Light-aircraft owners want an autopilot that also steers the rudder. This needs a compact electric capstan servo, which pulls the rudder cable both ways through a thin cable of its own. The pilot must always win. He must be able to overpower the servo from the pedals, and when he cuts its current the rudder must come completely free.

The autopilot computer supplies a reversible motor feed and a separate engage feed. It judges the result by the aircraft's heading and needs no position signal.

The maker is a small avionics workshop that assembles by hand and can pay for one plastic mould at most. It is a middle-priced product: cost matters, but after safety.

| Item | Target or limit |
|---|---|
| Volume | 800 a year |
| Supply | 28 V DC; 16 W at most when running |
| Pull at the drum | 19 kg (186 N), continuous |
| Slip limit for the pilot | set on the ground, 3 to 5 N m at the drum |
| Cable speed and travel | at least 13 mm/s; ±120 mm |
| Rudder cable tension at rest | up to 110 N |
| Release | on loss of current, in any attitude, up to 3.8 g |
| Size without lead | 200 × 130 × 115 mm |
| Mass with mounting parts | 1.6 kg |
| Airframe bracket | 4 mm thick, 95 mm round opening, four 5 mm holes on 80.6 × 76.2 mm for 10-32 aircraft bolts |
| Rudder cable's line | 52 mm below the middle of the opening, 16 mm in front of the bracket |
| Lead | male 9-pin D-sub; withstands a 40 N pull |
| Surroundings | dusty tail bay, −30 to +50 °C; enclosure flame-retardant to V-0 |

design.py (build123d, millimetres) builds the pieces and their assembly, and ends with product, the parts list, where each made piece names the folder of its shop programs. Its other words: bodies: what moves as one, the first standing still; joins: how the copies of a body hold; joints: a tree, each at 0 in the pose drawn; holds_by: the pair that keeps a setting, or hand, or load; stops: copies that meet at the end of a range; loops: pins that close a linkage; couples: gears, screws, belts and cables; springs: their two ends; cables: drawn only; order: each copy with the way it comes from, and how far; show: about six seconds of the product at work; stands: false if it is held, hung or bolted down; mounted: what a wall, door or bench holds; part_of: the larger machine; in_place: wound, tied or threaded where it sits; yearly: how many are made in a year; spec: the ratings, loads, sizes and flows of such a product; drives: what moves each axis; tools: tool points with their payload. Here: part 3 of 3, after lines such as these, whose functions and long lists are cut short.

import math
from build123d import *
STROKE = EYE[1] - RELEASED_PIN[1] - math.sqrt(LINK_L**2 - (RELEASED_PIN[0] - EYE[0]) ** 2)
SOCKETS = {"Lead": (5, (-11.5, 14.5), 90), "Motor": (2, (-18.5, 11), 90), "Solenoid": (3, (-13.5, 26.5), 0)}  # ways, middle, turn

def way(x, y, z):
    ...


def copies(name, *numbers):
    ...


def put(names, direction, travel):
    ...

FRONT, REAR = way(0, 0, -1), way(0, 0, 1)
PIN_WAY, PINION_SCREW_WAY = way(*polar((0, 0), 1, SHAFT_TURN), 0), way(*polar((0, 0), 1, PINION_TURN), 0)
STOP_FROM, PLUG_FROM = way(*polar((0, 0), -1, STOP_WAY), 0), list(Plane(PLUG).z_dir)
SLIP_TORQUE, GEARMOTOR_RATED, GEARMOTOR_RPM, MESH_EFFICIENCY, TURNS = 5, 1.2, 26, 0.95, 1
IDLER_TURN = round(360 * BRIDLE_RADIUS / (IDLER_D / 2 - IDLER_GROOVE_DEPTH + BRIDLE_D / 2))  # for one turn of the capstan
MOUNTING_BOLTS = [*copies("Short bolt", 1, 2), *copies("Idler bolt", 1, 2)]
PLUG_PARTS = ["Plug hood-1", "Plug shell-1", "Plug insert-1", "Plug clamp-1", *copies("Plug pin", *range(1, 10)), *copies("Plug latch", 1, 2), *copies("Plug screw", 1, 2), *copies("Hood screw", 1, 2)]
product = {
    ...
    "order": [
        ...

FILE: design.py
        put("Pivot bush-1", REAR, 20),
        {"group": "hub", "steps": [
            {"put": ["Bearing hub-1"]},
            put(["Bearing outer ring-2", "Bearing inner ring-2"], FRONT, 30),
            put("Bearing spacer-1", FRONT, 30),
            put("Inner spacer-1", FRONT, 30),
            put(["Bearing outer ring-1", "Bearing inner ring-1"], FRONT, 30),
            put("Bore circlip-1", FRONT, 10)]},
        put("@hub", REAR, 30),
        put(copies("Hub screw", 1, 2, 3), FRONT, 25),
        {"group": "shaft", "steps": [{"put": ["Output shaft-1"]}, put("Drive disc-1", FRONT, 40), put("Shaft pin-1", PIN_WAY, 30)]},
        put("@shaft", FRONT, 50),  # pressed in against a sleeve on the rear inner ring
        put("End shim-1", REAR, 25),
        put("Shaft circlip-1", REAR, 25),
        put("Output gear-1", REAR, 25),
        put("Gear washer-1", REAR, 10),
        put("Gear screw-1", REAR, 15),
        put(["Stop post-1", *copies("Standoff", 1, 2)], REAR, 35),
        put(copies("Standoff screw", 1, 2, 3), FRONT, 45),
        {"group": "gearmotor", "steps": [{"put": ["Gearhead-1", "Motor-1", "Gearmotor shaft-1"]}, put("Pinion-1", FRONT, 25), put("Pinion screw-1", PINION_SCREW_WAY, 15)]},
        {"group": "carrier", "steps": [
            {"put": ["Carrier-1"]},
            put("Pivot pin-1", FRONT, 20),
            put("Link pin-1", REAR, 20),
            put("Stop screw-1", STOP_FROM, 20),
            put("Jam nut-1", STOP_FROM, 10),
            put("@gearmotor", REAR, 30),
            put(copies("Motor screw", 1, 2, 3, 4), FRONT, 30)]},
        # Teeth, pivot journals and link eyes get aircraft gear grease, MIL-PRF-23827; plunger and clutch stay dry.
        put("@carrier", REAR, 45),
        {"group": "rear frame", "steps": [
            {"put": ["Rear frame-1"]},
            put([*copies("Board pillar", 1, 2), *copies("Cover pillar", 1, 2), "Lead bracket-1"], REAR, 10),
            put([*copies("Board pillar screw", 1, 2), *copies("Cover pillar screw", 1, 2), *copies("Lead bracket screw", 1, 2)], FRONT, 15),
            put("Pivot bush-2", FRONT, 10)]},
        put("@rear frame", REAR, 110),
        *[put(copies(name, 1, 2, 3), REAR, 20) for name in ("Frame flat washer", "Frame washer", "Frame screw")],
        {"group": "solenoid", "steps": [
            {"put": ["Solenoid frame-1", "Solenoid coil-1", "Solenoid plunger-1"]},
            *[put(name, way(0, -1, 0), 25) for name in ("Return spring-1", "Spring seat-1", "Plunger circlip-1", "Link-1")],
            put("Plunger pin-1", REAR, 20),
            put("Solenoid bracket-1", way(-1, 0, 0), 15),
            put(copies("Solenoid washer", 1, 2), way(-1, 0, 0), 25),
            put(copies("Solenoid screw", 1, 2), way(-1, 0, 0), 25)]},
        # The stop screw sets the backlash; the solenoid is then slid up to its plunger and drawn back by the pole gap.
        put("@solenoid", REAR, 40),
        *[put(copies(name, 1, 2), REAR, 35) for name in ("Bracket flat washer", "Bracket washer", "Bracket screw")],
        put("Link clip-1", way(0, -1, 0), 12),
        {"group": "board", "steps": [{"put": ["Terminal board-1"]}, put([f"{name} socket-1" for name in SOCKETS], REAR, 10)]},
        put("@board", REAR, 30),
        put(copies("Board washer", 1, 2), REAR, 30),
        put(copies("Board screw", 1, 2), REAR, 30),
        put([f"{name} plug-1" for name in SOCKETS], REAR, 25),
        # The lead is threaded through the grommet before its cores go into their plug.
        put("Lead clip-1", way(1, 0, 0), 20),
        put("Lead clip screw-1", way(1, 0, 0), 20),
        {"put": ["Core tie-1"], "in_place": "tied"},
        {"group": "cover", "steps": [{"put": ["Cover-1"]}, put("Grommet-1", REAR, 20)]},
        put("@cover", REAR, 140),
        put(copies("Cover screw", 1, 2), REAR, 20),
        {"group": "capstan", "steps": [{"put": ["Capstan-1"]}, put("Capstan bush-1", REAR, 30), put("Friction lining-1", REAR, 30), put("Friction lining-2", FRONT, 20)]},
        put("@capstan", FRONT, 45),
        *[put(name, FRONT, 20) for name in ("Pressure washer-1", *copies("Disc spring", 1, 2, 3), "Nut shim-1", "Castle nut-1")],
        put("Cotter pin-1", [-v for v in PIN_WAY], 25),  # it goes in straight and its legs are then spread
        {"put": ["Bridle-1", "Centre ball-1"], "in_place": "wound"},
        put("Ball set screw-1", FRONT, 20),
        put(copies("Guard post", 1, 2, 3, 4), FRONT, 45),
        put("Cap-1", FRONT, 15),
        put(copies("Guard screw", 1, 2, 3, 4), FRONT, 50),
        put([*copies("Idler spacer", 1, 2), *copies("Washer", 1, 2)], FRONT, 25),
        put(copies("Idler", 1, 2), FRONT, 25),
        put("Idler keeper-1", FRONT, 25),
        put(MOUNTING_BOLTS, FRONT, 60),
        put(copies("Washer", 3, 4, 5, 6), REAR, 20),
        put([*copies("Locknut", 1, 2, 3), "Idler locknut-1"], REAR, 15),
        put(PLUG_PARTS, PLUG_FROM, 30),  # its pins are crimped on and its hood is closed round the lead
        put(copies("End ball", 1, 2), [0, 0, 1], 5),  # they come swaged on the bridle
        {"put": ["Spiral wrap-1"], "in_place": "wound"},
        {"put": ["Cable tie-1"], "in_place": "tied"},
    ],
    "show": [
        {"move": {"plunger": STROKE}, "seconds": 0.4},
        {"move": {"plunger": 0}, "seconds": 0.4},  # the solenoid engages the drive
        *[{"move": {"capstan": 360 * turns, "near idler": -IDLER_TURN * turns, "far idler": -IDLER_TURN * turns}, "seconds": seconds} for turns, seconds in ((1, 1.4), (-1, 2.2), (0, 1.4))],
        {"move": {"slip clutch": 45}, "seconds": 0.4},  # the pilot overpowers it
        {"move": {"slip clutch": 0}, "seconds": 0.4},
    ],
    "stands": False,
    "mounted": ["Base plate-1", *MOUNTING_BOLTS],
    "part_of": "aircraft rudder control",
    "spec": {"grams": 1300, "volts": 28, "watts": 16, "loads": [{"joint": "capstan", "newton_metres": SLIP_TORQUE}]},
}
